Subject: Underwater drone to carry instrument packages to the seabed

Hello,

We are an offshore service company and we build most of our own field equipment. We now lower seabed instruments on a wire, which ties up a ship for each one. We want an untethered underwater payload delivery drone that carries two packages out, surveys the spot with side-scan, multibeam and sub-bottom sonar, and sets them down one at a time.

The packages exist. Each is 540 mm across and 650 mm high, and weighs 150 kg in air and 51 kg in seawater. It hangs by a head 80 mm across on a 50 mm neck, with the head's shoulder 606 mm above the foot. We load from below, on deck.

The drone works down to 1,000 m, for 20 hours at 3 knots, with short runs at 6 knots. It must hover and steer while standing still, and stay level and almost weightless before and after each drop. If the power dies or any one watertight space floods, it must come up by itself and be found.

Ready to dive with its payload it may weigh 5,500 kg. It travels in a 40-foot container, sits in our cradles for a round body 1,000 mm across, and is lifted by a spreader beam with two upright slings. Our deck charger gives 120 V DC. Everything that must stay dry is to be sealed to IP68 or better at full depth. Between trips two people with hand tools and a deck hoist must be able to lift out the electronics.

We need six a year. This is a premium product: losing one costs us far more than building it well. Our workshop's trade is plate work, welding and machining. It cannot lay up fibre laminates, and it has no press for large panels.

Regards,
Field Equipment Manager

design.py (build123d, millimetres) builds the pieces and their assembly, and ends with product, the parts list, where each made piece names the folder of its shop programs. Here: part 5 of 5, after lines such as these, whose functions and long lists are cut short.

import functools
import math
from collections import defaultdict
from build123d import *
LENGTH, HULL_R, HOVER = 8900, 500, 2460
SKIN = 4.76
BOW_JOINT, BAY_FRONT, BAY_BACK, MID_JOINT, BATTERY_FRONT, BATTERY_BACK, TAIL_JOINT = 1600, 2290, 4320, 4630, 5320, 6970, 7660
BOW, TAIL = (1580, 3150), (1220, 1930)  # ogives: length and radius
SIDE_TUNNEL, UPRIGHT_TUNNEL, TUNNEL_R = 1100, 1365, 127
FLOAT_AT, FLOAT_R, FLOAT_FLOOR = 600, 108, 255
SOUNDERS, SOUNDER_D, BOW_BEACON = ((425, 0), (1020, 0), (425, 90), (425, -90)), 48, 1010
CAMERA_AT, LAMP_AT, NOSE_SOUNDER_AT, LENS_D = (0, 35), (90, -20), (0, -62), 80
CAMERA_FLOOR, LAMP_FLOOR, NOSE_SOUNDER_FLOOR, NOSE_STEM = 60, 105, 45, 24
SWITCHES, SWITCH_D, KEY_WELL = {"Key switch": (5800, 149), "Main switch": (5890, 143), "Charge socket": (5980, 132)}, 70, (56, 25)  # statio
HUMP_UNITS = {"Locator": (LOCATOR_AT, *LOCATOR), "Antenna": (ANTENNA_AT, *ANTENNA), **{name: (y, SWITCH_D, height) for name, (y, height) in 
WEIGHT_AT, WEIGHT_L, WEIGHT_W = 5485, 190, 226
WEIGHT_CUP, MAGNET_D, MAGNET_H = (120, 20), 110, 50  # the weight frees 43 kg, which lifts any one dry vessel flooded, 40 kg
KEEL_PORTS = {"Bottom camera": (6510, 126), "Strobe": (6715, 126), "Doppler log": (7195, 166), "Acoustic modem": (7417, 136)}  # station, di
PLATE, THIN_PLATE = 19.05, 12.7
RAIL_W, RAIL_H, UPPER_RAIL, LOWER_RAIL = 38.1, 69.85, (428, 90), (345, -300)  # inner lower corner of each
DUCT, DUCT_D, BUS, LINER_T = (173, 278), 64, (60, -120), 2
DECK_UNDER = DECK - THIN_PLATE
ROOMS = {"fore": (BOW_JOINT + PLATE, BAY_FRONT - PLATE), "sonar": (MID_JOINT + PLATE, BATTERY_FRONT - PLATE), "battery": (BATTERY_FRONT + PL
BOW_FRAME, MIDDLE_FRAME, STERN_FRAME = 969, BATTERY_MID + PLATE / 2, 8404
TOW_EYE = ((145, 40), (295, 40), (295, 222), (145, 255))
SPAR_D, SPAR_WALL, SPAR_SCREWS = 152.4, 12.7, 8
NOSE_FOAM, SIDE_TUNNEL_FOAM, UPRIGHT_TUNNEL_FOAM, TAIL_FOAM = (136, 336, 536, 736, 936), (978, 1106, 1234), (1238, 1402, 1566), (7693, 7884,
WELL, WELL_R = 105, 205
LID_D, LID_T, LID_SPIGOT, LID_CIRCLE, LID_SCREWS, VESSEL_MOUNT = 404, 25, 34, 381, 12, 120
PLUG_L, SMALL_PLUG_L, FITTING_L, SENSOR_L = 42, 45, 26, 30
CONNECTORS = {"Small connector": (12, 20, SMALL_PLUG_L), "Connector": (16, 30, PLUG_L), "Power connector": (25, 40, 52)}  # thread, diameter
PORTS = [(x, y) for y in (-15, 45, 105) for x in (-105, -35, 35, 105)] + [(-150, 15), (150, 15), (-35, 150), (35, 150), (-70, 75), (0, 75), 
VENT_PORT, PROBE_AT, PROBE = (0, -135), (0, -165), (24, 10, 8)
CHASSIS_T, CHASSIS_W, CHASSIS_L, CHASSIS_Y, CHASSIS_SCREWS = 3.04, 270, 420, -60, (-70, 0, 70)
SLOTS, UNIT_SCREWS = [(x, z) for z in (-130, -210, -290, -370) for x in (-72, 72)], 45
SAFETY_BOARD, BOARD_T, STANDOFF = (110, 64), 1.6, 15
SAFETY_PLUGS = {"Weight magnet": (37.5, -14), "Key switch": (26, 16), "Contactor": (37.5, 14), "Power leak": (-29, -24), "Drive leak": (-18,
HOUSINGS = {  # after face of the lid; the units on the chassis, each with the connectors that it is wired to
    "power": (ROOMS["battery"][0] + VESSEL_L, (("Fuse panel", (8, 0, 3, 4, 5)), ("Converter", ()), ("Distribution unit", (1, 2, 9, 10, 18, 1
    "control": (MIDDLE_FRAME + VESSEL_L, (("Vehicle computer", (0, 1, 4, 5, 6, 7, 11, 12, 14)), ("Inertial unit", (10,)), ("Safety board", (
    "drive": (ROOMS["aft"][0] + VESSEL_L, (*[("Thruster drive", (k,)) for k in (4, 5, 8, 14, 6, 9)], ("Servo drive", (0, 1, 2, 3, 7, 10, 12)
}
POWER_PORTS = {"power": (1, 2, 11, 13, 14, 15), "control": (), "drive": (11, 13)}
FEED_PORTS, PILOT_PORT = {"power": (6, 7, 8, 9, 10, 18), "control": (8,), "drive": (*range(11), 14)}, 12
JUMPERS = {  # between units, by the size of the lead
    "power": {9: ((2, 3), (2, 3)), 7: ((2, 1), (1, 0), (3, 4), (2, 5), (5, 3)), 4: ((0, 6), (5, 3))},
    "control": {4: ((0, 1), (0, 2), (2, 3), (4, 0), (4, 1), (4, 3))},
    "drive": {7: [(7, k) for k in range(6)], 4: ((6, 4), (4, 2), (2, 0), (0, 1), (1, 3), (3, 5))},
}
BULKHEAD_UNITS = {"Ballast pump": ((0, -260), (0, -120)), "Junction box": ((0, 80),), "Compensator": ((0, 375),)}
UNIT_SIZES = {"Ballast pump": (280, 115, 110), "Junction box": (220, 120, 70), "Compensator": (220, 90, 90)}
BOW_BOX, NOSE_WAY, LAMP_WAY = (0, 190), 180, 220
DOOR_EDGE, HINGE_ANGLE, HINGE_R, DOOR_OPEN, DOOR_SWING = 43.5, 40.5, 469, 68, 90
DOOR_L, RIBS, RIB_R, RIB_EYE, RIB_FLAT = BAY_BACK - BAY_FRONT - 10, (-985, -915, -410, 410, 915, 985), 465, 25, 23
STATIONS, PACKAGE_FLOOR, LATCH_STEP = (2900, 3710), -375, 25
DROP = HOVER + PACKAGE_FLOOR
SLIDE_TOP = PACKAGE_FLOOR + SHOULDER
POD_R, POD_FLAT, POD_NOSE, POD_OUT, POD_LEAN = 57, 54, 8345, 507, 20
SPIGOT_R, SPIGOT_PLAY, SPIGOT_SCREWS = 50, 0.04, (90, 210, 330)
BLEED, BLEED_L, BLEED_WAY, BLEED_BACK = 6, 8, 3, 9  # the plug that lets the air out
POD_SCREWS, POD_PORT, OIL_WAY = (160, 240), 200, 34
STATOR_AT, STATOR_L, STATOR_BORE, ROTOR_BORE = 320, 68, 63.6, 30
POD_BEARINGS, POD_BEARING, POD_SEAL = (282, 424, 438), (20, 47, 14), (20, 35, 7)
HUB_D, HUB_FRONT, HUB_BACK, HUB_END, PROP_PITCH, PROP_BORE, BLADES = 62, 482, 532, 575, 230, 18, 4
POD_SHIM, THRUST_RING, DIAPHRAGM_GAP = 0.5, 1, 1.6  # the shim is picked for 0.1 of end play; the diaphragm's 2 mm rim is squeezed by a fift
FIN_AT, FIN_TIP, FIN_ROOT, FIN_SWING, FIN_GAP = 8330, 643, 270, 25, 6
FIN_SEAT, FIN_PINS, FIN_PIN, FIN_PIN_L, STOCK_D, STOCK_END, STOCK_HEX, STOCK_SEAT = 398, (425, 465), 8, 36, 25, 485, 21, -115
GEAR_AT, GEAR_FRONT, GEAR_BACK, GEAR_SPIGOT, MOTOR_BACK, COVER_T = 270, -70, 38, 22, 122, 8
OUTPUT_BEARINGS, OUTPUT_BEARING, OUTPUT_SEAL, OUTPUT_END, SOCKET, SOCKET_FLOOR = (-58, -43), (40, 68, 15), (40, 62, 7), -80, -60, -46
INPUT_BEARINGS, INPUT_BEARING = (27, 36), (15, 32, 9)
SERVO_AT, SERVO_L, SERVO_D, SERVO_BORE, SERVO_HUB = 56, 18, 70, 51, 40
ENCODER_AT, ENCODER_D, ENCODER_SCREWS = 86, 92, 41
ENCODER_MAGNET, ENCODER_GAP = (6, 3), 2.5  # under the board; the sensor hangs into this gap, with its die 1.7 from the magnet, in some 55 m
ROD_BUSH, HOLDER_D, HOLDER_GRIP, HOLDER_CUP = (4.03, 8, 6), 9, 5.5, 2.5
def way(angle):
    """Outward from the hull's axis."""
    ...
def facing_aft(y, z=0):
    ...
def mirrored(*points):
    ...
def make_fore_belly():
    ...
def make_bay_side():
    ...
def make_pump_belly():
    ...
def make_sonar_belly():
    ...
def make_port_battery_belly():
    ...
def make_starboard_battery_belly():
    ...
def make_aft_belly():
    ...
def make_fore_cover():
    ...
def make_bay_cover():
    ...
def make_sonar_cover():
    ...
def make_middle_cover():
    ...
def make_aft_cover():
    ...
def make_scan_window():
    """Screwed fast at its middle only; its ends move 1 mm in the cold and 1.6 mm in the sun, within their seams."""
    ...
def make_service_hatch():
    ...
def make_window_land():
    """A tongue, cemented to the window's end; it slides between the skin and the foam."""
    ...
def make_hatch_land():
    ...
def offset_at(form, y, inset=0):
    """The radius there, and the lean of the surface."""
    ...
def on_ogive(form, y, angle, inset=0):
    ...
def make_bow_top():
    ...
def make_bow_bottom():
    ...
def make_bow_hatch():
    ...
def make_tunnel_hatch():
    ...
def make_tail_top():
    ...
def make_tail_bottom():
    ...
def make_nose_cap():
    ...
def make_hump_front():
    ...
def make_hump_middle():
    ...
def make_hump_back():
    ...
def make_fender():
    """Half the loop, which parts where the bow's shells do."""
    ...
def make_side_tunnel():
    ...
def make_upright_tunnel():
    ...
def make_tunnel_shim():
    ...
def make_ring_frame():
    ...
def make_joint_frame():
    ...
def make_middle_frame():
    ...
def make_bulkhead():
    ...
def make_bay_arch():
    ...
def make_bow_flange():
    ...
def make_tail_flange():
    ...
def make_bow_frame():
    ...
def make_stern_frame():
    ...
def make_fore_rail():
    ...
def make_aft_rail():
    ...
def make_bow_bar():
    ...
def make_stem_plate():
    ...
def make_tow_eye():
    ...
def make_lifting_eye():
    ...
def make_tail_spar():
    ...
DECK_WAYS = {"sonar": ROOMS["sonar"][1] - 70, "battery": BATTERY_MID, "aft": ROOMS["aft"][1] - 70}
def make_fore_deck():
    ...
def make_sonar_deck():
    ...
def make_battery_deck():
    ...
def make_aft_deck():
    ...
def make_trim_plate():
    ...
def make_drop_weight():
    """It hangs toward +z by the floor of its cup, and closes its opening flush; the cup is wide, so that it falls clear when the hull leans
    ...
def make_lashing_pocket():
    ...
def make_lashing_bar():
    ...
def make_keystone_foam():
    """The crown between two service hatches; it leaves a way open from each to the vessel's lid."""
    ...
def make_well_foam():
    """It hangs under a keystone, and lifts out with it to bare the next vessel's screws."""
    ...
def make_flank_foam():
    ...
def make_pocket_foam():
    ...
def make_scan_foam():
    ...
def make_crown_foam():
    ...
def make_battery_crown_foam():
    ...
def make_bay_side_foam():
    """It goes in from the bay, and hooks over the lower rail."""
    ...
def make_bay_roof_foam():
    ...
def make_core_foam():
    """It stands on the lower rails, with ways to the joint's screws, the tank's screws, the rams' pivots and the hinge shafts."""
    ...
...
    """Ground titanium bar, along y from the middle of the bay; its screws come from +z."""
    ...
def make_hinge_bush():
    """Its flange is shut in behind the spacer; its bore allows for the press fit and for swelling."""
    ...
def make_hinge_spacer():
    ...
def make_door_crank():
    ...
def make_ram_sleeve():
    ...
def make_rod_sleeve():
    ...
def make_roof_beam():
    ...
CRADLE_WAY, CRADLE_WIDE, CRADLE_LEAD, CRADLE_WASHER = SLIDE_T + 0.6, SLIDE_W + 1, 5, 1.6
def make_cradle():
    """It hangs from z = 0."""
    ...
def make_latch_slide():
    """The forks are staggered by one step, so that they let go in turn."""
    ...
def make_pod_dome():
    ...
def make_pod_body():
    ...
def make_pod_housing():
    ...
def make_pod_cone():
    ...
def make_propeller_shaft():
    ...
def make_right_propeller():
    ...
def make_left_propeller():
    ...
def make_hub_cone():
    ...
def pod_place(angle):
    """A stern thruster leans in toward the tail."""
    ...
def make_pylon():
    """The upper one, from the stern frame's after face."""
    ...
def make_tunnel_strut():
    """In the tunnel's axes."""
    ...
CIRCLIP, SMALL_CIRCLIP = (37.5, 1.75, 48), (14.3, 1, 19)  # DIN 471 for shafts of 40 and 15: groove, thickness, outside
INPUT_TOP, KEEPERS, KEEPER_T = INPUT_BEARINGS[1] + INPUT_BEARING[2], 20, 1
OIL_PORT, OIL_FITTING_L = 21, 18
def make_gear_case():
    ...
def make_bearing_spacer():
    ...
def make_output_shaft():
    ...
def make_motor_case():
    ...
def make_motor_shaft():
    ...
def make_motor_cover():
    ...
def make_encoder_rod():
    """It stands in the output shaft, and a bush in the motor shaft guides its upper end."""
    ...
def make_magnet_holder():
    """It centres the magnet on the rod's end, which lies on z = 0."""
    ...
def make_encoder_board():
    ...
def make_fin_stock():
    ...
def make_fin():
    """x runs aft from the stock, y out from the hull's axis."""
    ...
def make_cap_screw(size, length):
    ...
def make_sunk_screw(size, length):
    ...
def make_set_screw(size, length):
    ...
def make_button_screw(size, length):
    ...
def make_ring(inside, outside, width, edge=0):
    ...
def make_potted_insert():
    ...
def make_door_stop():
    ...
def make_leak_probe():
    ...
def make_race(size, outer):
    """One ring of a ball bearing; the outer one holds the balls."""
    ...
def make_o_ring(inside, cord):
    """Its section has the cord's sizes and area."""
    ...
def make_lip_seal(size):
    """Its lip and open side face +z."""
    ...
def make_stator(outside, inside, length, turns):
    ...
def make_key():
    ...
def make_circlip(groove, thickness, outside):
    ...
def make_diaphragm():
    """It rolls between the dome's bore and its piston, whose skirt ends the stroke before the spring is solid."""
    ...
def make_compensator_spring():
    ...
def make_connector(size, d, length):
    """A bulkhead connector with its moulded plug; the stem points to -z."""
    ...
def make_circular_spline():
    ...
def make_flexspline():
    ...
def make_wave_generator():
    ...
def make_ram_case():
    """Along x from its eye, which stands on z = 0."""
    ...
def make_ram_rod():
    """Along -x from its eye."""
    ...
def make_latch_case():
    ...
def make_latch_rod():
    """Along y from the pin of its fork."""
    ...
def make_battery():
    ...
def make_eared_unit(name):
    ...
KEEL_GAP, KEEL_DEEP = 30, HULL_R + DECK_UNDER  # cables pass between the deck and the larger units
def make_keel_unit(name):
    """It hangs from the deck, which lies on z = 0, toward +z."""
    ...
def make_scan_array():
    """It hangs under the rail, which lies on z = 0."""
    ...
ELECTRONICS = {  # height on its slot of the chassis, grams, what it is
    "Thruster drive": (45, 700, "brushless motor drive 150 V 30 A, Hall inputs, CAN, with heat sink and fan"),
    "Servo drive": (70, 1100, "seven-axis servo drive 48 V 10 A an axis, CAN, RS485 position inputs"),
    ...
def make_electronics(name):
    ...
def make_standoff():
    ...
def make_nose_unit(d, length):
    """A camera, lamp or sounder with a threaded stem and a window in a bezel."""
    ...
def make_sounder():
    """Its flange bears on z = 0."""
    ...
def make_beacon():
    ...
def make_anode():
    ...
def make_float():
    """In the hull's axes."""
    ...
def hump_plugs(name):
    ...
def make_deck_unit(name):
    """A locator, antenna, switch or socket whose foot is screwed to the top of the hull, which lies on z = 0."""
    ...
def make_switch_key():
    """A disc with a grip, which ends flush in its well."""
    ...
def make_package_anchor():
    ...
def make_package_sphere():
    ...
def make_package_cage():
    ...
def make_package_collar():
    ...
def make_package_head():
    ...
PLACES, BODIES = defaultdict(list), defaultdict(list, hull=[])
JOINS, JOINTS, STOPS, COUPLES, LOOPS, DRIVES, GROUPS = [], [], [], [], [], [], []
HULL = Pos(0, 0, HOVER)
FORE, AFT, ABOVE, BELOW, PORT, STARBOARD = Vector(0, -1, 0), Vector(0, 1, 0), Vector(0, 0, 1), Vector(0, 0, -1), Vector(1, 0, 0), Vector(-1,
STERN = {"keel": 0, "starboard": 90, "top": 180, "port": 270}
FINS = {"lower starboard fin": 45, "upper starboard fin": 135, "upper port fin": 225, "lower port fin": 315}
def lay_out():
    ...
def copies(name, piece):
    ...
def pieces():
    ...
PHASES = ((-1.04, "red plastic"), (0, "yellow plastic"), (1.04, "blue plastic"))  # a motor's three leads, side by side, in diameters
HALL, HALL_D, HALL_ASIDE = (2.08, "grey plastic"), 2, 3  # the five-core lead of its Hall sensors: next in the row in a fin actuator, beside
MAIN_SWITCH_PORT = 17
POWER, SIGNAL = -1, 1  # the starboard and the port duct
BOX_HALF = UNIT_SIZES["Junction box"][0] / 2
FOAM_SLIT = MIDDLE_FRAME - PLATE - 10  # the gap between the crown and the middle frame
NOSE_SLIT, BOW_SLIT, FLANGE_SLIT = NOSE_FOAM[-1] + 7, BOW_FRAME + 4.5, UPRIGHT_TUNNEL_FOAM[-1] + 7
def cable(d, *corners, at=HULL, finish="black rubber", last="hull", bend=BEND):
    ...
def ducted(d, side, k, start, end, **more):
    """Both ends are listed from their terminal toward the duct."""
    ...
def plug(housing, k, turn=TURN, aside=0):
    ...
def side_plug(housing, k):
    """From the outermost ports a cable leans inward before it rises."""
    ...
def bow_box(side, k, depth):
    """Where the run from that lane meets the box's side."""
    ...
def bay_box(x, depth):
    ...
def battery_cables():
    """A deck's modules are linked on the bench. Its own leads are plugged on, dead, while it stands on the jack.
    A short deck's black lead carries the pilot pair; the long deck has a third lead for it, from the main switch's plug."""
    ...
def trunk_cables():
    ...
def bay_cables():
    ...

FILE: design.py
def keel_cables():
    top, under, slot = DECK_UNDER - KEEL_GAP, DECK_UNDER - KEEL_GAP / 2, DECK_WAYS["battery"]
    yield ducted(10, SIGNAL, 6, [(30, DECK_WAYS["sonar"] + 8, top), (30, DECK_WAYS["sonar"] + 8, 60)], plug("power", 4))
    yield cable(10, *plug("power", 5), (0, plug("power", 5)[1][1], BUS[1]), (0, slot, BUS[1]), (0, slot, top))
    for side, port, k in ((SIGNAL, 0, 9), (POWER, 3, 4)):
        inside = side * (UPPER_RAIL[0] - 8)
        yield ducted(8, side, k, [(side * UPPER_RAIL[0], FOAM_SLIT, 25), (inside, FOAM_SLIT, 45), (inside, FOAM_SLIT, WELL + 40)], side_plug("power", port))
    (camera, d), (strobe, _) = KEEL_PORTS["Bottom camera"], KEEL_PORTS["Strobe"]
    for x, port, k, start in ((-18, 2, 3, [(-18, WEIGHT_AT + MAGNET_D / 2 - 2, under)]), (18, 0, 4, [(18, camera - d / 2 + 3, under)]),
                              (36, 1, 5, [(40, strobe - d / 2 + 14, under - 8), (75, strobe - 120, under - 8), (75, camera - 90, under - 8), (36, slot + 150, under)])):
        yield ducted(6, SIGNAL, k, [*start, (x, slot, under), (x, slot, -130), (x, FOAM_SLIT - 7, -50), (x + 40, FOAM_SLIT - 7, 110)], plug("control", port))
    (log, d), (modem, small), slot = KEEL_PORTS["Doppler log"], KEEL_PORTS["Acoustic modem"], DECK_WAYS["aft"]
    for x, port, k, start in ((0, 11, 6, [(0, modem + small / 2, under - 15)]), (40, 10, 5, [(50, log + d / 2 - 17, under - 15), (85, log + 140, under - 15), (85, modem + 60, under - 15), (40, slot - 50, under - 15)])):
        yield ducted(8, SIGNAL, k, [*start, (x, slot, under - 15), (x, slot, 0), (x / 4 + 178, slot, 70), (x / 4 + 178, slot, 140), (x / 4 + 140, slot, 210)], plug("control", port))


def hump_lead(name, k=0):
    """From a plug under the hump to its first bend."""
    kind, seat = hump_plugs(name)[k]
    return [(Pos(0, HUMP_UNITS[name][0], HULL_R) * seat * Pos(0, 0, CONNECTORS[kind][2] + reach)).position for reach in (0, 20)]


def hump_cables():
    under_cover = HULL_R - 70
    for name, x, k, housing, port in (("Antenna", -18, 2, "control", 6), ("Key switch", -26, 1, "control", 3), ("Main switch", 18, 6, "power", MAIN_SWITCH_PORT), ("Charge socket", 26, 9, "control", 7)):
        tip, corner = hump_lead(name)
        beside = [(math.copysign(70, x), SWITCHES["Charge socket"][0] + SWITCH_D, corner.Z)] * (name != "Charge socket")
        yield ducted(6, SIGNAL, k, [tip, corner, *beside, (x, FOAM_SLIT, corner.Z), (x, FOAM_SLIT, under_cover)], plug(housing, port))
    for pole, x, k, port, finish in ((1, -12, 2, 15, "red rubber"), (2, 12, 1, 14, "black rubber")):
        (tip, _), end = hump_lead("Charge socket", pole), plug("power", port)
        yield ducted(9, POWER, k, [tip, (0, FOAM_SLIT, tip.Z), (x, FOAM_SLIT, under_cover), (x - 60, FOAM_SLIT, 240)], [*end, (-105, end[1][1], 232)], finish=finish)


def tow_line():
    """A soft eye through the tow eye, and the line from there into the recovery float."""
    y, z, half = TOW_EYE[3][0] + 43, TOW_EYE[3][1] - 44, THIN_PLATE / 2 + 14
    splice, *run = (on_ogive(BOW, at, 180, -7).position for at in (340, 400, 450, FLOAT_AT - FLOAT_R))
    leg = lambda side: [(side * half, TOW_EYE[1][0], splice.Z - 8), (side * half, y, z)]
    rope = {"finish": "#ee8a5a fabric", "bend": 1.5}
    yield cable(12, splice, *leg(1), *leg(-1)[::-1], splice, **rope)
    yield cable(12, splice, *run, **rope)


def bow_cables():
    cross = DUCT[1] - 8
    for k, depth, rise, start in ((6, 30, 8, [(0, CAMERA_FLOOR + NOSE_STEM, CAMERA_AT[1]), (0, 760, CAMERA_AT[1])]), (7, 36, 0, [(0, NOSE_SOUNDER_FLOOR + NOSE_STEM, NOSE_SOUNDER_AT[1]), (0, 700, NOSE_SOUNDER_AT[1])]),
                                  (4, 42, -8, [on_ogive(BOW, *SOUNDERS[0], 20).position, on_ogive(BOW, *SOUNDERS[0], 90).position])):
        y = SIDE_TUNNEL - 70 + rise
        yield ducted(6, POWER, k, [*start, (0, NOSE_SLIT - 60, NOSE_WAY + rise), (0, y, NOSE_WAY + rise), (0, y, cross)], bow_box(POWER, k, depth))
    for side in (1, -1):
        x, z = side * LAMP_AT[0], LAMP_AT[1]
        yield ducted(6, side, 3, [(x, LAMP_FLOOR + NOSE_STEM, z), (x, NOSE_SLIT, z)], bow_box(side, 3, 28))
        groove = [(side * (offset_at(BOW, y, SKIN)[0] - 14), y, 0) for y in NOSE_FOAM[2:]]
        yield ducted(6, side, 2, [on_ogive(BOW, SOUNDERS[2][0] + SOUNDER_D / 2 - 2, -side * 90, 14).position, *groove[:-1], (groove[-1][0] - side * 20, NOSE_SLIT, 0)], bow_box(side, 2, 34))
    sounder = on_ogive(BOW, SOUNDERS[1][0] - SOUNDER_D / 2, 0, 14).position
    yield ducted(4, SIGNAL, 6, [sounder, (0, BOW_SLIT, sounder.Z + 4), (DUCT[0], BOW_SLIT, -DUCT[1]), (DUCT[0], FLANGE_SLIT, -DUCT[1]), (215, FLANGE_SLIT, -200), (215, FLANGE_SLIT, 200)], bow_box(SIGNAL, 6, 46))


def drive_cables():
    tip, y = POD_FLAT + SMALL_PLUG_L, ROOMS["fore"][0] + 45
    yield ducted(12, POWER, 11, [(0, SIDE_TUNNEL, tip), (0, SIDE_TUNNEL, DUCT[1] - 8)], plug("drive", 6))
    yield ducted(12, POWER, 3, [(tip, UPRIGHT_TUNNEL, 0), (TUNNEL_R + 45, UPRIGHT_TUNNEL, 0), (TUNNEL_R + 45, UPRIGHT_TUNNEL + 90, 0), (-40, BOW_JOINT - 50, 30), (-40, y, 30), (-155, y, 110), (-155, y + 30, 200)], [*plug("drive", 9), (-90, plug("drive", 9)[1][1], 205)])
    for port, angle in zip(range(4), (315, 225, 135, 45)):
        inner, start = way(angle) * 32, plug("drive", port)
        yield cable(10, *start, inner + AFT * start[1][1] + BELOW * 25, inner * 0.9 + AFT * (TAIL_JOINT + 120), inner + AFT * FIN_AT, way(angle) * (GEAR_AT - MOTOR_BACK - COVER_T - SMALL_PLUG_L) + AFT * FIN_AT)
    for port, (x, z) in zip((4, 5, 8, 14), mirrored((8, -8), (8, 8))):
        start = plug("drive", port)
        yield cable(12, *start, (x, start[1][1], z + 20), (x, TAIL_JOINT + 120, z), (x, STERN_FRAME, z))
    for angle in STERN.values():
        start, foot = ((pod_place(angle) * Pos(0, -reach, POD_PORT)).position for reach in (tip, tip + 140))
        yield cable(12, start, foot, way(angle) * (BOX_HALF if angle % 180 else UNIT_SIZES["Junction box"][1] / 2) + AFT * (foot.Y - 8))


def oil_hoses():
    """The compensator keeps the junction boxes and the fin actuators half a bar above the sea."""
    face, half, (_, level) = BAY_BACK + PLATE, UNIT_SIZES["Compensator"][0] / 2, BULKHEAD_UNITS["Compensator"][0]
    hose, turn_at = {"finish": "#c99a2e rubber"}, plug("drive", 0, 20)[1][1]
    yield cable(6, (35, face + 45, level - UNIT_SIZES["Compensator"][1] / 2), bay_box(35, 45)[0], **hose)
    yield ducted(6, POWER, 8, [(-half, face + 32, level)], bow_box(POWER, 8, 52), **hose)
    yield ducted(6, POWER, 8, [(-half, face + 44, level + 15)], [(0, STERN_FRAME, 45), (0, turn_at, 45), (-140, turn_at, 45), (-140, turn_at, 225)], **hose)
    for angle in FINS.values():
        tip = GEAR_AT - MOTOR_BACK - COVER_T - OIL_FITTING_L
        corners = ((tip, FIN_AT + OIL_PORT), (tip - 14, FIN_AT + OIL_PORT), (SPAR_D / 2 + 6, FIN_AT + 8.5), (38, FIN_AT + 8.5), (38, STERN_FRAME))
        yield cable(6, *[way(angle) * r + AFT * y for r, y in corners], **hose)


def terminals(unit, x, z):
    """On top of a unit on the chassis, in the order of their use."""
    if unit == "Safety board":
        return ((x + u + 1.25, CHASSIS_Y + STANDOFF + BOARD_T + 7, z - v) for u, v in SAFETY_PLUGS.values())
    return ((x + u, CHASSIS_Y + ELECTRONICS[unit][0], z + w) for w in (15, -15) for u in range(-45, 46, 18))


def inner_leads():
    for pod in PLACES["Pod body"]:
        for aside, finish in PHASES:
            z, x = POD_PORT + 2.8 * aside, OIL_WAY + 1.5 - 2.8 * aside
            yield cable(2.8, (0, 12 - POD_FLAT, z), (0, 0, z), (x, 0, z), (x, 0, STATOR_AT - 5), at=pod, finish=finish, bend=3)
        yield cable(HALL_D, (-HALL_ASIDE, 12 - POD_FLAT, POD_PORT), (-HALL_ASIDE, HALL_ASIDE, POD_PORT), (OIL_WAY, HALL_ASIDE, POD_PORT), (OIL_WAY, HALL_ASIDE, STATOR_AT - 5), at=pod, finish=HALL[1])
    for unit in PLACES["Motor case"]:
        for d, side, end, (aside, finish) in ((3, 1, ENCODER_AT + BOARD_T + 6, (0, "grey plastic")), *[(2, -1, SERVO_AT + SERVO_L + 4, lead) for lead in (*PHASES, HALL)]):
            x = d * aside
            yield cable(d, (x, 2 * side, MOTOR_BACK - 4), (x, 2 * side, MOTOR_BACK - 16), (x, 27 * side, MOTOR_BACK - 16), (x, 27 * side, end), at=unit, finish=finish)
    for name, (face, units) in HOUSINGS.items():
        lid, free = HULL * facing_aft(face - LID_T - LID_SPIGOT, WELL), [terminals(unit, *slot) for slot, (unit, _) in zip(SLOTS, units)]
        stem_end = lambda port: LID_SPIGOT + LID_T - CONNECTORS[connector(name, port)][0]
        for spare, (unit, ports) in zip(free, units):
            for port in ports:
                (u, v), (x, y, z), d = PORTS[port], next(spare), 9 if port in POWER_PORTS[name] else 7 if port in FEED_PORTS[name] else 4
                yield cable(d, (u, v, stem_end(port)), (u, v, -4 * d), (x, 95 + v / 8, -4 * d - 40), (x, 95 + v / 8, z), (x, y, z), at=lid, finish="blue plastic")
        for d, links in JUMPERS[name].items():
            for (x, y, z), (u, v, w) in ((next(free[a]), next(free[b])) for a, b in links):
                yield cable(d, (x, y, z), (x, max(y, v) + 4 * d, z), (u, max(y, v) + 4 * d, w), (u, v, w), at=lid, finish="red plastic")
        u, v = PORTS[PILOT_PORT]
        if name == "control":
            x, y, z = next(free[2])
            onward = [(u + 15, 70, -12), (x, 70, z), (x, y, z)]
        else:
            onward = [(u, v, -12), (u, v, stem_end(PILOT_PORT))]
        yield cable(2, (-PROBE[0] / 2, PROBE_AT[1], -4), (-45, PROBE_AT[1] + 8, -12), (u, CHASSIS_Y - 15, -12), *onward, at=lid, finish="white plastic")


# Supply rails
#   120 V, 120 A: 24 battery modules in parallel, to the distribution unit: 60 A from the long deck, with a power connector for each pole, and 20 A from each short one.
#     Their outputs are dead until the main switch closes their pilot loop: a pair in each short deck's black lead, and a lead of its own to the long deck
#   120 V, 60 A: charge socket, to the distribution unit, with a power connector for each pole; it charges in 5 hours
#   120 V, 105 A, switched: two-pole contactor, to the thrusters' fuse block (80 A, a lead and a power connector for each pole), the pumps (14 A) and the 48 V converter.
#     The precharge unit first fills the drives' capacitors through 10 ohm, 12 A at most, and feeds the contactor's coil only once the bus is within 5 V
#   48 V, 20 A, switched: that converter, to the servo drive
#   24 V, 40 A: the other converter, to the power vessel's fuse panel; one way of 20 A leads on to the control vessel's. Every load has a way of its own, 5 A at most
#   24 V, 2 A: backup battery, kept charged, to the safety board.  5 V, 0.3 A: servo drive, to each encoder board
#   cells of their own: both beacons, the locator, the modem's transponder and the weight's release, so that a dead vehicle rises and is found
# Loads
#   six thrusters, 14 A and 25 A at most, with Hall sensors: a fuse, a thruster drive, a connector and a cable each; the stern four by way of the stern box
#   the computer commands the thruster drives and the servo drive on a CAN bus, by the cable between the pilot ports, and holds the thrusters to 80 A together
#   four fin motors, 10 A at most, with Hall sensors, and encoder boards on RS485: servo drive, a cable each through the spar
#   two door actuators and the latch actuator, with position sensors and end switches: servo drive, by way of the bay box; their screws lock, so there are no brakes
#   two ballast pumps, 7 A each: contactor and the computer's CAN bus, by way of the bay box.  Two tank sensors, whose pressure tells the level: fuse panel and computer, the same way
#   multibeam, profiler and side-scan arrays: fuse panel and sonar processor.  Doppler log: fuse panel and inertial unit
#   sonar processor: a cable to the computer with Ethernet and the time pulse, for commands, position, attitude and data.  The charge socket's Ethernet and pilot: computer
#   bottom camera, strobe, modem and antenna: fuse panel and computer.  Nose camera, lamps and sounders: the same, by way of the bow box, the lamps on cores of their own
#   hold line of the weight's release, 0.1 A, precharge relay with the contactor's coil, 0.25 A, and a leak probe in each dry vessel: safety board
# Stop: the key switch lies in the circuit of both coils, so that pulling its key cuts thrusters, fins, doors, latch and pumps
def cables():
    return [*battery_cables(), *trunk_cables(), *bay_cables(), *keel_cables(), *hump_cables(), *bow_cables(), *drive_cables(), *oil_hoses(), *inner_leads(), *tow_line()]


if __name__ == "__main__":
    order = lay_out()
    assembly = Compound(children=[
        *copies("Fore rail", make_fore_rail()),  # Fore rail
        *copies("Ring frame", make_ring_frame()),  # Ring frame
        *copies("Bulkhead", make_bulkhead()),  # Bulkhead
        *copies("Bay arch", make_bay_arch()),  # Bay arch
        *copies("Joint frame", make_joint_frame()),  # Joint frame
        *copies("Latch actuator", make_latch_case()),  # Latch actuator
        *copies("Latch rod", make_latch_rod()),  # Latch rod
        *copies("Roof beam", make_roof_beam()),  # Roof beam
        *copies("Latch slide", make_latch_slide()),  # Latch slide
        *copies("Latch pin", make_ring(0, 12, 30, 0.3)),  # Latch pin
        *copies("Cradle", make_cradle()),  # Cradle
        *copies("Hinge bush", make_hinge_bush()),  # Hinge bush
        *copies("Door stop", make_door_stop()),  # Door stop
        *copies("Door skin", make_door_skin()),  # Door skin
        *copies("Door rib", make_door_rib()),  # Door rib
        *copies("Door rail", make_door_rail()),  # Door rail
        *copies("Hinge spacer", make_hinge_spacer()),  # Hinge spacer
        *copies("Hinge shaft", make_hinge_shaft()),  # Hinge shaft
        *copies("Door crank", make_door_crank()),  # Door crank
        *copies("Crank pin", make_ring(0, CRANK_PIN, 2 * RIB_EYE, 0.3)),  # Crank pin
        *copies("Door actuator", make_ram_case()),  # Door actuator
        *copies("Door rod", make_ram_rod()),  # Door rod
        *copies("Ram sleeve", make_ram_sleeve()),  # Ram sleeve
        *copies("Rod sleeve", make_rod_sleeve()),  # Rod sleeve
        *copies("Ballast pump", make_eared_unit("Ballast pump")),  # Ballast pump
        *copies("Junction box", make_eared_unit("Junction box")),  # Junction box
        *copies("Compensator", make_eared_unit("Compensator")),  # Compensator
        *copies("Aft rail", make_aft_rail()),  # Aft rail
        *copies("Middle frame", make_middle_frame()),  # Middle frame
        *copies("Bow frame", make_bow_frame()),  # Bow frame
        *copies("Stem plate", make_stem_plate()),  # Stem plate
        *copies("Tow eye", make_tow_eye()),  # Tow eye
        *copies("Bow bar", make_bow_bar()),  # Bow bar
        *copies("Bow flange", make_bow_flange()),  # Bow flange
        *copies("Side tunnel", make_side_tunnel()),  # Side tunnel
        *copies("Pod body", make_pod_body()),  # Pod body
        *copies("Spigot O-ring", make_o_ring(95, 3)),  # Spigot O-ring
        *copies("Pod bearing inner ring", make_race(POD_BEARING, False)),  # Pod bearing inner ring
        *copies("Pod bearing outer ring", make_race(POD_BEARING, True)),  # Pod bearing outer ring
        *copies("Pod housing", make_pod_housing()),  # Pod housing
        *copies("Thruster stator", make_stator(2 * SPIGOT_R, STATOR_BORE, STATOR_L, 5)),  # Thruster stator
        *copies("Propeller shaft", make_propeller_shaft()),  # Propeller shaft
        *copies("Thruster rotor", make_ring(ROTOR_BORE, STATOR_BORE - 1.6, STATOR_L)),  # Thruster rotor
        *copies("Pod cone", make_pod_cone()),  # Pod cone
        *copies("Pod seal", make_lip_seal(POD_SEAL)),  # Pod seal
        *copies("Propeller key", make_key()),  # Propeller key
        *copies("Left propeller", make_left_propeller()),  # Left propeller
        *copies("Left hub cone", make_hub_cone()),  # Left hub cone
        *copies("Pod dome", make_pod_dome()),  # Pod dome
        *copies("Compensator spring", make_compensator_spring()),  # Compensator spring
        *copies("Diaphragm", make_diaphragm()),  # Diaphragm
        *copies("Small connector", make_connector(*CONNECTORS["Small connector"])),  # Small connector
        *copies("Oil plug", make_set_screw(12, 12)),  # Oil plug
        *copies("Bleed plug", make_set_screw(BLEED, BLEED_L)),  # Bleed plug
        *copies("Tunnel strut", make_tunnel_strut()),  # Tunnel strut
        *copies("Upright tunnel", make_upright_tunnel()),  # Upright tunnel
        *copies("Tunnel shim", make_tunnel_shim()),  # Tunnel shim
        *copies("Stern frame", make_stern_frame()),  # Stern frame
        *copies("Tail spar", make_tail_spar()),  # Tail spar
        *copies("Gear case", make_gear_case()),  # Gear case
        *copies("Output shaft", make_output_shaft()),  # Output shaft
        *copies("Output bearing inner ring", make_race(OUTPUT_BEARING, False)),  # Output bearing inner ring
        *copies("Output bearing outer ring", make_race(OUTPUT_BEARING, True)),  # Output bearing outer ring
        *copies("Circlip", make_circlip(*CIRCLIP)),  # Circlip
        *copies("Small circlip", make_circlip(*SMALL_CIRCLIP)),  # Small circlip
        *copies("Keeper washer", make_ring(4.3, 12, KEEPER_T)),  # Keeper washer
        *copies("Washer", make_ring(8.4, 16, CRADLE_WASHER)),  # Washer
        *copies("Bearing shim", make_ring(37, POD_BEARING[1] - 0.2, POD_SHIM)),  # Bearing shim
        *copies("Thrust ring", make_ring(PROP_BORE, 25, THRUST_RING)),  # Thrust ring
        *copies("Duct liner", make_ring(DUCT_D - 2 * LINER_T, DUCT_D - 0.1, PLATE)),  # Duct liner
        *copies("Flexspline", make_flexspline()),  # Flexspline
        *copies("Encoder rod", make_encoder_rod()),  # Encoder rod
        *copies("Output seal", make_lip_seal(OUTPUT_SEAL)),  # Output seal
        *copies("Bearing spacer", make_bearing_spacer()),  # Bearing spacer
        *copies("Circular spline", make_circular_spline()),  # Circular spline
        *copies("Motor case", make_motor_case()),  # Motor case
        *copies("Input bearing inner ring", make_race(INPUT_BEARING, False)),  # Input bearing inner ring
        *copies("Input bearing outer ring", make_race(INPUT_BEARING, True)),  # Input bearing outer ring
        *copies("Servo stator", make_stator(SERVO_D, SERVO_BORE, SERVO_L, 4)),  # Servo stator
        *copies("Motor shaft", make_motor_shaft()),  # Motor shaft
        *copies("Servo rotor", make_ring(SERVO_HUB, SERVO_BORE - 1, SERVO_L)),  # Servo rotor
        *copies("Wave generator", make_wave_generator()),  # Wave generator
        *copies("Set screw", make_set_screw(4, 6)),  # Set screw
        *copies("Rod bush", make_ring(*ROD_BUSH, 0.3)),  # Rod bush
        *copies("Magnet holder", make_magnet_holder()),  # Magnet holder
        *copies("Encoder magnet", make_ring(0, *ENCODER_MAGNET, 0.3)),  # Encoder magnet
        *copies("Encoder board", make_encoder_board()),  # Encoder board
        *copies("Motor cover", make_motor_cover()),  # Motor cover
        *copies("Pylon", make_pylon()),  # Pylon
        *copies("Tail flange", make_tail_flange()),  # Tail flange
        *copies("Lashing pocket", make_lashing_pocket()),  # Lashing pocket
        *copies("Lashing bar", make_lashing_bar()),  # Lashing bar
        *copies("Side-scan array", make_scan_array()),  # Side-scan array
        *copies("Lifting eye", make_lifting_eye()),  # Lifting eye
        *copies("Flank foam", make_flank_foam()),  # Flank foam
        *copies("Pocket foam", make_pocket_foam()),  # Pocket foam
        *copies("Short tube", make_short_tube()),  # Short tube
        *copies("Blind lid", make_blind_lid()),  # Blind lid
        *copies("Lid O-ring", make_o_ring(350, 5)),  # Lid O-ring
        *copies("Port lid", make_port_lid()),  # Port lid
        *copies("Connector", make_connector(*CONNECTORS["Connector"])),  # Connector
        *copies("Chassis angle", make_chassis_angle()),  # Chassis angle
        *copies("Chassis", make_chassis()),  # Chassis
        *copies("Thruster drive", make_electronics("Thruster drive")),  # Thruster drive
        *copies("Servo drive", make_electronics("Servo drive")),  # Servo drive
        *copies("Contactor", make_electronics("Contactor")),  # Contactor
        *copies("Fuse block", make_electronics("Fuse block")),  # Fuse block
        *copies("Leak probe", make_leak_probe()),  # Leak probe
        *copies("Crown foam", make_crown_foam()),  # Crown foam
        *copies("Scan foam", make_scan_foam()),  # Scan foam
        *copies("Power lid", make_power_lid()),  # Power lid
        *copies("Drive lid", make_drive_lid()),  # Drive lid
        *copies("Power connector", make_connector(*CONNECTORS["Power connector"])),  # Power connector
        *copies("Precharge unit", make_electronics("Precharge unit")),  # Precharge unit
        *copies("Fuse panel", make_electronics("Fuse panel")),  # Fuse panel
        *copies("Vehicle computer", make_electronics("Vehicle computer")),  # Vehicle computer
        *copies("Inertial unit", make_electronics("Inertial unit")),  # Inertial unit
        *copies("Standoff", make_standoff()),  # Standoff
        *copies("Safety board", make_safety_board()),  # Safety board
        *copies("Backup battery", make_electronics("Backup battery")),  # Backup battery
        *copies("Battery crown foam", make_battery_crown_foam()),  # Battery crown foam
        *copies("Keystone foam", make_keystone_foam()),  # Keystone foam
        *copies("Well foam", make_well_foam()),  # Well foam
        *copies("Pump foam", make_pump_foam()),  # Pump foam
        *copies("Distribution unit", make_electronics("Distribution unit")),  # Distribution unit
        *copies("Sonar processor", make_electronics("Sonar processor")),  # Sonar processor
        *copies("Converter", make_electronics("Converter")),  # Converter
        *copies("Tank lid", make_tank_lid()),  # Tank lid
        *copies("Hose fitting", make_connector(16, 26, FITTING_L)),  # Hose fitting
        *copies("Vent plug", make_connector(16, 24, 10)),  # Vent plug
        *copies("Relief valve", make_connector(16, 24, FITTING_L)),  # Relief valve
        *copies("Tank sensor", make_connector(16, 24, SENSOR_L)),  # Tank sensor
        *copies("Blanking plug", make_connector(16, 24, 8)),  # Blanking plug
        *copies("Oil fitting", make_connector(8, 14, OIL_FITTING_L)),  # Oil fitting
        *copies("Side tank", make_side_tank()),  # Side tank
        *copies("Side tank floor", make_side_tank_floor()),  # Side tank floor
        *copies("Side tank lid", make_side_tank_lid()),  # Side tank lid
        *copies("Core foam", make_core_foam()),  # Core foam
        *copies("Bay side foam", make_bay_side_foam()),  # Bay side foam
        *copies("Bay roof foam", make_bay_roof_foam()),  # Bay roof foam
        *copies("Fore deck", make_fore_deck()),  # Fore deck
        *copies("Battery module", make_battery()),  # Battery module
        *copies("Trim plate", make_trim_plate()),  # Trim plate
        *copies("Fore bilge foam", make_bilge_foam("fore")),  # Fore bilge foam
        *copies("Sonar bilge foam", make_bilge_foam("sonar")),  # Sonar bilge foam
        *copies("Battery bilge foam", make_bilge_foam("battery")),  # Battery bilge foam
        *copies("Aft bilge foam", make_bilge_foam("aft")),  # Aft bilge foam
        *copies("Keel foam", make_keel_foam()),  # Keel foam
        *copies("Channel foam", make_channel_foam()),  # Channel foam
        *copies("Slot foam", make_slot_foam()),  # Slot foam
        *copies("Wake foam", make_wake_foam()),  # Wake foam
        *copies("Sonar deck", make_sonar_deck()),  # Sonar deck
        *copies("Multibeam", make_keel_unit("Multibeam")),  # Multibeam
        *copies("Battery deck", make_battery_deck()),  # Battery deck
        *copies("Weight magnet", make_keel_unit("Weight magnet")),  # Weight magnet
        *copies("Drop weight", make_drop_weight()),  # Drop weight
        *copies("Sub-bottom profiler", make_keel_unit("Sub-bottom profiler")),  # Sub-bottom profiler
        *copies("Bottom camera", make_keel_unit("Bottom camera")),  # Bottom camera
        *copies("Strobe", make_keel_unit("Strobe")),  # Strobe
        *copies("Aft deck", make_aft_deck()),  # Aft deck
        *copies("Doppler log", make_keel_unit("Doppler log")),  # Doppler log
        *copies("Acoustic modem", make_keel_unit("Acoustic modem")),  # Acoustic modem
        *copies("Fore belly", make_fore_belly()),  # Fore belly
        *copies("Bay side", make_bay_side()),  # Bay side
        *copies("Pump belly", make_pump_belly()),  # Pump belly
        *copies("Sonar belly", make_sonar_belly()),  # Sonar belly
        *copies("Starboard battery belly", make_starboard_battery_belly()),  # Starboard battery belly
        *copies("Port battery belly", make_port_battery_belly()),  # Port battery belly
        *copies("Window land", make_window_land()),  # Window land
        *copies("Scan window", make_scan_window()),  # Scan window
        *copies("Aft belly", make_aft_belly()),  # Aft belly
        *copies("Fore cover", make_fore_cover()),  # Fore cover
        *copies("Bay cover", make_bay_cover()),  # Bay cover
        *copies("Middle cover", make_middle_cover()),  # Middle cover
        *copies("Sonar cover", make_sonar_cover()),  # Sonar cover
        *copies("Aft cover", make_aft_cover()),  # Aft cover
        *copies("Hatch land", make_hatch_land()),  # Hatch land
        *copies("Service hatch", make_service_hatch()),  # Service hatch
        *copies("Anode", make_anode()),  # Anode
        *copies("Locator", make_deck_unit("Locator")),  # Locator
        *copies("Antenna", make_deck_unit("Antenna")),  # Antenna
        *copies("Key switch", make_deck_unit("Key switch")),  # Key switch
        *copies("Main switch", make_deck_unit("Main switch")),  # Main switch
        *copies("Charge socket", make_deck_unit("Charge socket")),  # Charge socket
        *copies("Switch key", make_switch_key()),  # Switch key
        *copies("Socket cap", make_switch_key()),  # Socket cap
        *copies("Hump front", make_hump_front()),  # Hump front
        *copies("Hump middle", make_hump_middle()),  # Hump middle
        *copies("Hump back", make_hump_back()),  # Hump back
        *copies("Beacon", make_beacon()),  # Beacon
        *copies("Nose foam A", make_nose_foam(0)),  # Nose foam A
        *copies("Nose foam B", make_nose_foam(1)),  # Nose foam B
        *copies("Nose foam C", make_nose_foam(2)),  # Nose foam C
        *copies("Nose foam D", make_nose_foam(3)),  # Nose foam D
        *copies("Side tunnel foam A", make_side_tunnel_foam(0)),  # Side tunnel foam A
        *copies("Upright tunnel foam A", make_upright_tunnel_foam(0)),  # Upright tunnel foam A
        *copies("Side tunnel foam B", make_side_tunnel_foam(1)),  # Side tunnel foam B
        *copies("Upright tunnel foam B", make_upright_tunnel_foam(1)),  # Upright tunnel foam B

        *copies("Bow bottom", make_bow_bottom()),  # Bow bottom
        *copies("Bow top", make_bow_top()),  # Bow top
        *copies("Bow hatch", make_bow_hatch()),  # Bow hatch
        *copies("Tunnel hatch", make_tunnel_hatch()),  # Tunnel hatch
        *copies("Potted insert", make_potted_insert()),  # Potted insert
        *copies("Recovery float", make_float()),  # Recovery float
        *copies("Sounder", make_sounder()),  # Sounder
        *copies("Fender", make_fender()),  # Fender
        *copies("Nose cap", make_nose_cap()),  # Nose cap
        *copies("Nose camera", make_nose_unit(LENS_D, 48)),  # Nose camera
        *copies("Nose sounder", make_nose_unit(SOUNDER_D, 26)),  # Nose sounder
        *copies("Lamp", make_nose_unit(LENS_D, 48)),  # Lamp
        *copies("Tail foam A", make_tail_foam(0)),  # Tail foam A
        *copies("Tail foam B", make_tail_foam(1)),  # Tail foam B
        *copies("Tail foam C", make_tail_foam(2)),  # Tail foam C
        *copies("Sector foam", make_sector_foam()),  # Sector foam
        *copies("Cone foam", make_cone_foam()),  # Cone foam
        *copies("Tip foam", make_tip_foam()),  # Tip foam
        *copies("Tail bottom", make_tail_bottom()),  # Tail bottom
        *copies("Tail top", make_tail_top()),  # Tail top
        *copies("Fin stock", make_fin_stock()),  # Fin stock
        *copies("Lower fin", make_fin()),  # Lower fin
        *copies("Fin pin", make_ring(0, FIN_PIN, FIN_PIN_L, 0.3)),  # Fin pin
        *copies("Upper fin", make_fin()),  # Upper fin
        *copies("Right propeller", make_right_propeller()),  # Right propeller
        *copies("Right hub cone", make_hub_cone()),  # Right hub cone
        *copies("Package anchor", make_package_anchor()),  # Package anchor
        *copies("Package sphere", make_package_sphere()),  # Package sphere
        *copies("Package cage", make_package_cage()),  # Package cage
        *copies("Package collar", make_package_collar()),  # Package collar
        *copies("Package head", make_package_head()),  # Package head
        *copies("Cap screw M3x8", make_cap_screw(3, 8)),  # Cap screw M3x8
        *copies("Cap screw M4x12", make_cap_screw(4, 12)),  # Cap screw M4x12
        *copies("Cap screw M4x20", make_cap_screw(4, 20)),  # Cap screw M4x20
        *copies("Cap screw M4x8", make_cap_screw(4, 8)),  # Cap screw M4x8
        *copies("Cap screw M5x50", make_cap_screw(5, 50)),  # Cap screw M5x50
        *copies("Cap screw M6x16", make_cap_screw(6, 16)),  # Cap screw M6x16
        *copies("Cap screw M6x30", make_cap_screw(6, 30)),  # Cap screw M6x30
        *copies("Cap screw M8x20", make_cap_screw(8, 20)),  # Cap screw M8x20
        *copies("Cap screw M8x25", make_cap_screw(8, 25)),  # Cap screw M8x25
        *copies("Cap screw M8x30", make_cap_screw(8, 30)),  # Cap screw M8x30
        *copies("Cap screw M8x35", make_cap_screw(8, 35)),  # Cap screw M8x35
        *copies("Cap screw M8x45", make_cap_screw(8, 45)),  # Cap screw M8x45
        *copies("Cap screw M8x80", make_cap_screw(8, 80)),  # Cap screw M8x80
        *copies("Cap screw M8x90", make_cap_screw(8, 90)),  # Cap screw M8x90
        *copies("Cap screw M12x35", make_cap_screw(12, 35)),  # Cap screw M12x35
        *copies("Cap screw M12x55", make_cap_screw(12, 55)),  # Cap screw M12x55
        *copies("Cap screw M12x90", make_cap_screw(12, 90)),  # Cap screw M12x90
        *copies("Cap screw M8x100", make_cap_screw(8, 100)),  # Cap screw M8x100
        *copies("Cap screw M16x45", make_cap_screw(16, 45)),  # Cap screw M16x45
        *copies("Cap screw M16x100", make_cap_screw(16, 100)),  # Cap screw M16x100
        *copies("Button screw M10x16", make_button_screw(10, 16)),  # Button screw M10x16
        *copies("Countersunk screw M4x10", make_sunk_screw(4, 10)),  # Countersunk screw M4x10
        *copies("Countersunk screw M5x12", make_sunk_screw(5, 12)),  # Countersunk screw M5x12
        *copies("Countersunk screw M5x16", make_sunk_screw(5, 16)),  # Countersunk screw M5x16
        *copies("Countersunk screw M6x60", make_sunk_screw(6, 60)),  # Countersunk screw M6x60
        *copies("Countersunk screw M8x25", make_sunk_screw(8, 25)),  # Countersunk screw M8x25
        *copies("Countersunk screw M8x35", make_sunk_screw(8, 35)),  # Countersunk screw M8x35
        *copies("Countersunk screw M8x40", make_sunk_screw(8, 40)),  # Countersunk screw M8x40
        *copies("Countersunk screw M8x50", make_sunk_screw(8, 50)),  # Countersunk screw M8x50
        *copies("Countersunk screw M10x25", make_sunk_screw(10, 25)),  # Countersunk screw M10x25
        *copies("Countersunk screw M12x35", make_sunk_screw(12, 35)),  # Countersunk screw M12x35
        *copies("Countersunk screw M12x45", make_sunk_screw(12, 45)),  # Countersunk screw M12x45
    ])
    cruise = lambda turns: {f"{name} thruster": turns * (-360 if angle % 180 else 360) for name, angle in STERN.items()}
    hover = lambda turns: {"side thruster": turns * 360, "upright thruster": turns * 360}
    product = {
        "name": "Argus-D underwater payload delivery vehicle",
        "yearly": 6,
        "pieces": pieces(),
        "bodies": dict(BODIES),
        "joins": JOINS,
        "joints": JOINTS,
        "stops": STOPS,
        "loops": LOOPS,
        "couples": COUPLES,
        "drives": DRIVES,
        "tools": [{"on": "Latch slide-1", "at": [0, sum(STATIONS) / 2, HOVER + SLIDE_TOP], "payload_kg": 300}],  # in air; in water it may weigh 102 kg
        "cables": cables(),
        "order": order,
        "balances": True,
        "show": [
            {"move": hover(2) | {"latch": LATCH_STEP}, "seconds": 1, "steady": True},
            {"move": hover(5) | {"aft package": DROP}, "seconds": 1.5},
            {"move": hover(7) | {"starboard door": -DOOR_OPEN, "port door": -DOOR_OPEN}, "seconds": 1.5},
            {"move": cruise(3) | dict.fromkeys(FINS, FIN_SWING), "seconds": 1, "steady": True},
            {"move": cruise(7) | dict.fromkeys(FINS, -FIN_SWING), "seconds": 1.2, "steady": True},
            {"move": cruise(9) | dict.fromkeys(FINS, 0), "seconds": 0.6, "steady": True},
        ],
        "spec": {"grams": 5500000, "size": [None, LENGTH, None], "volts": 120, "ip": 68, "run_hours": 20},
    }
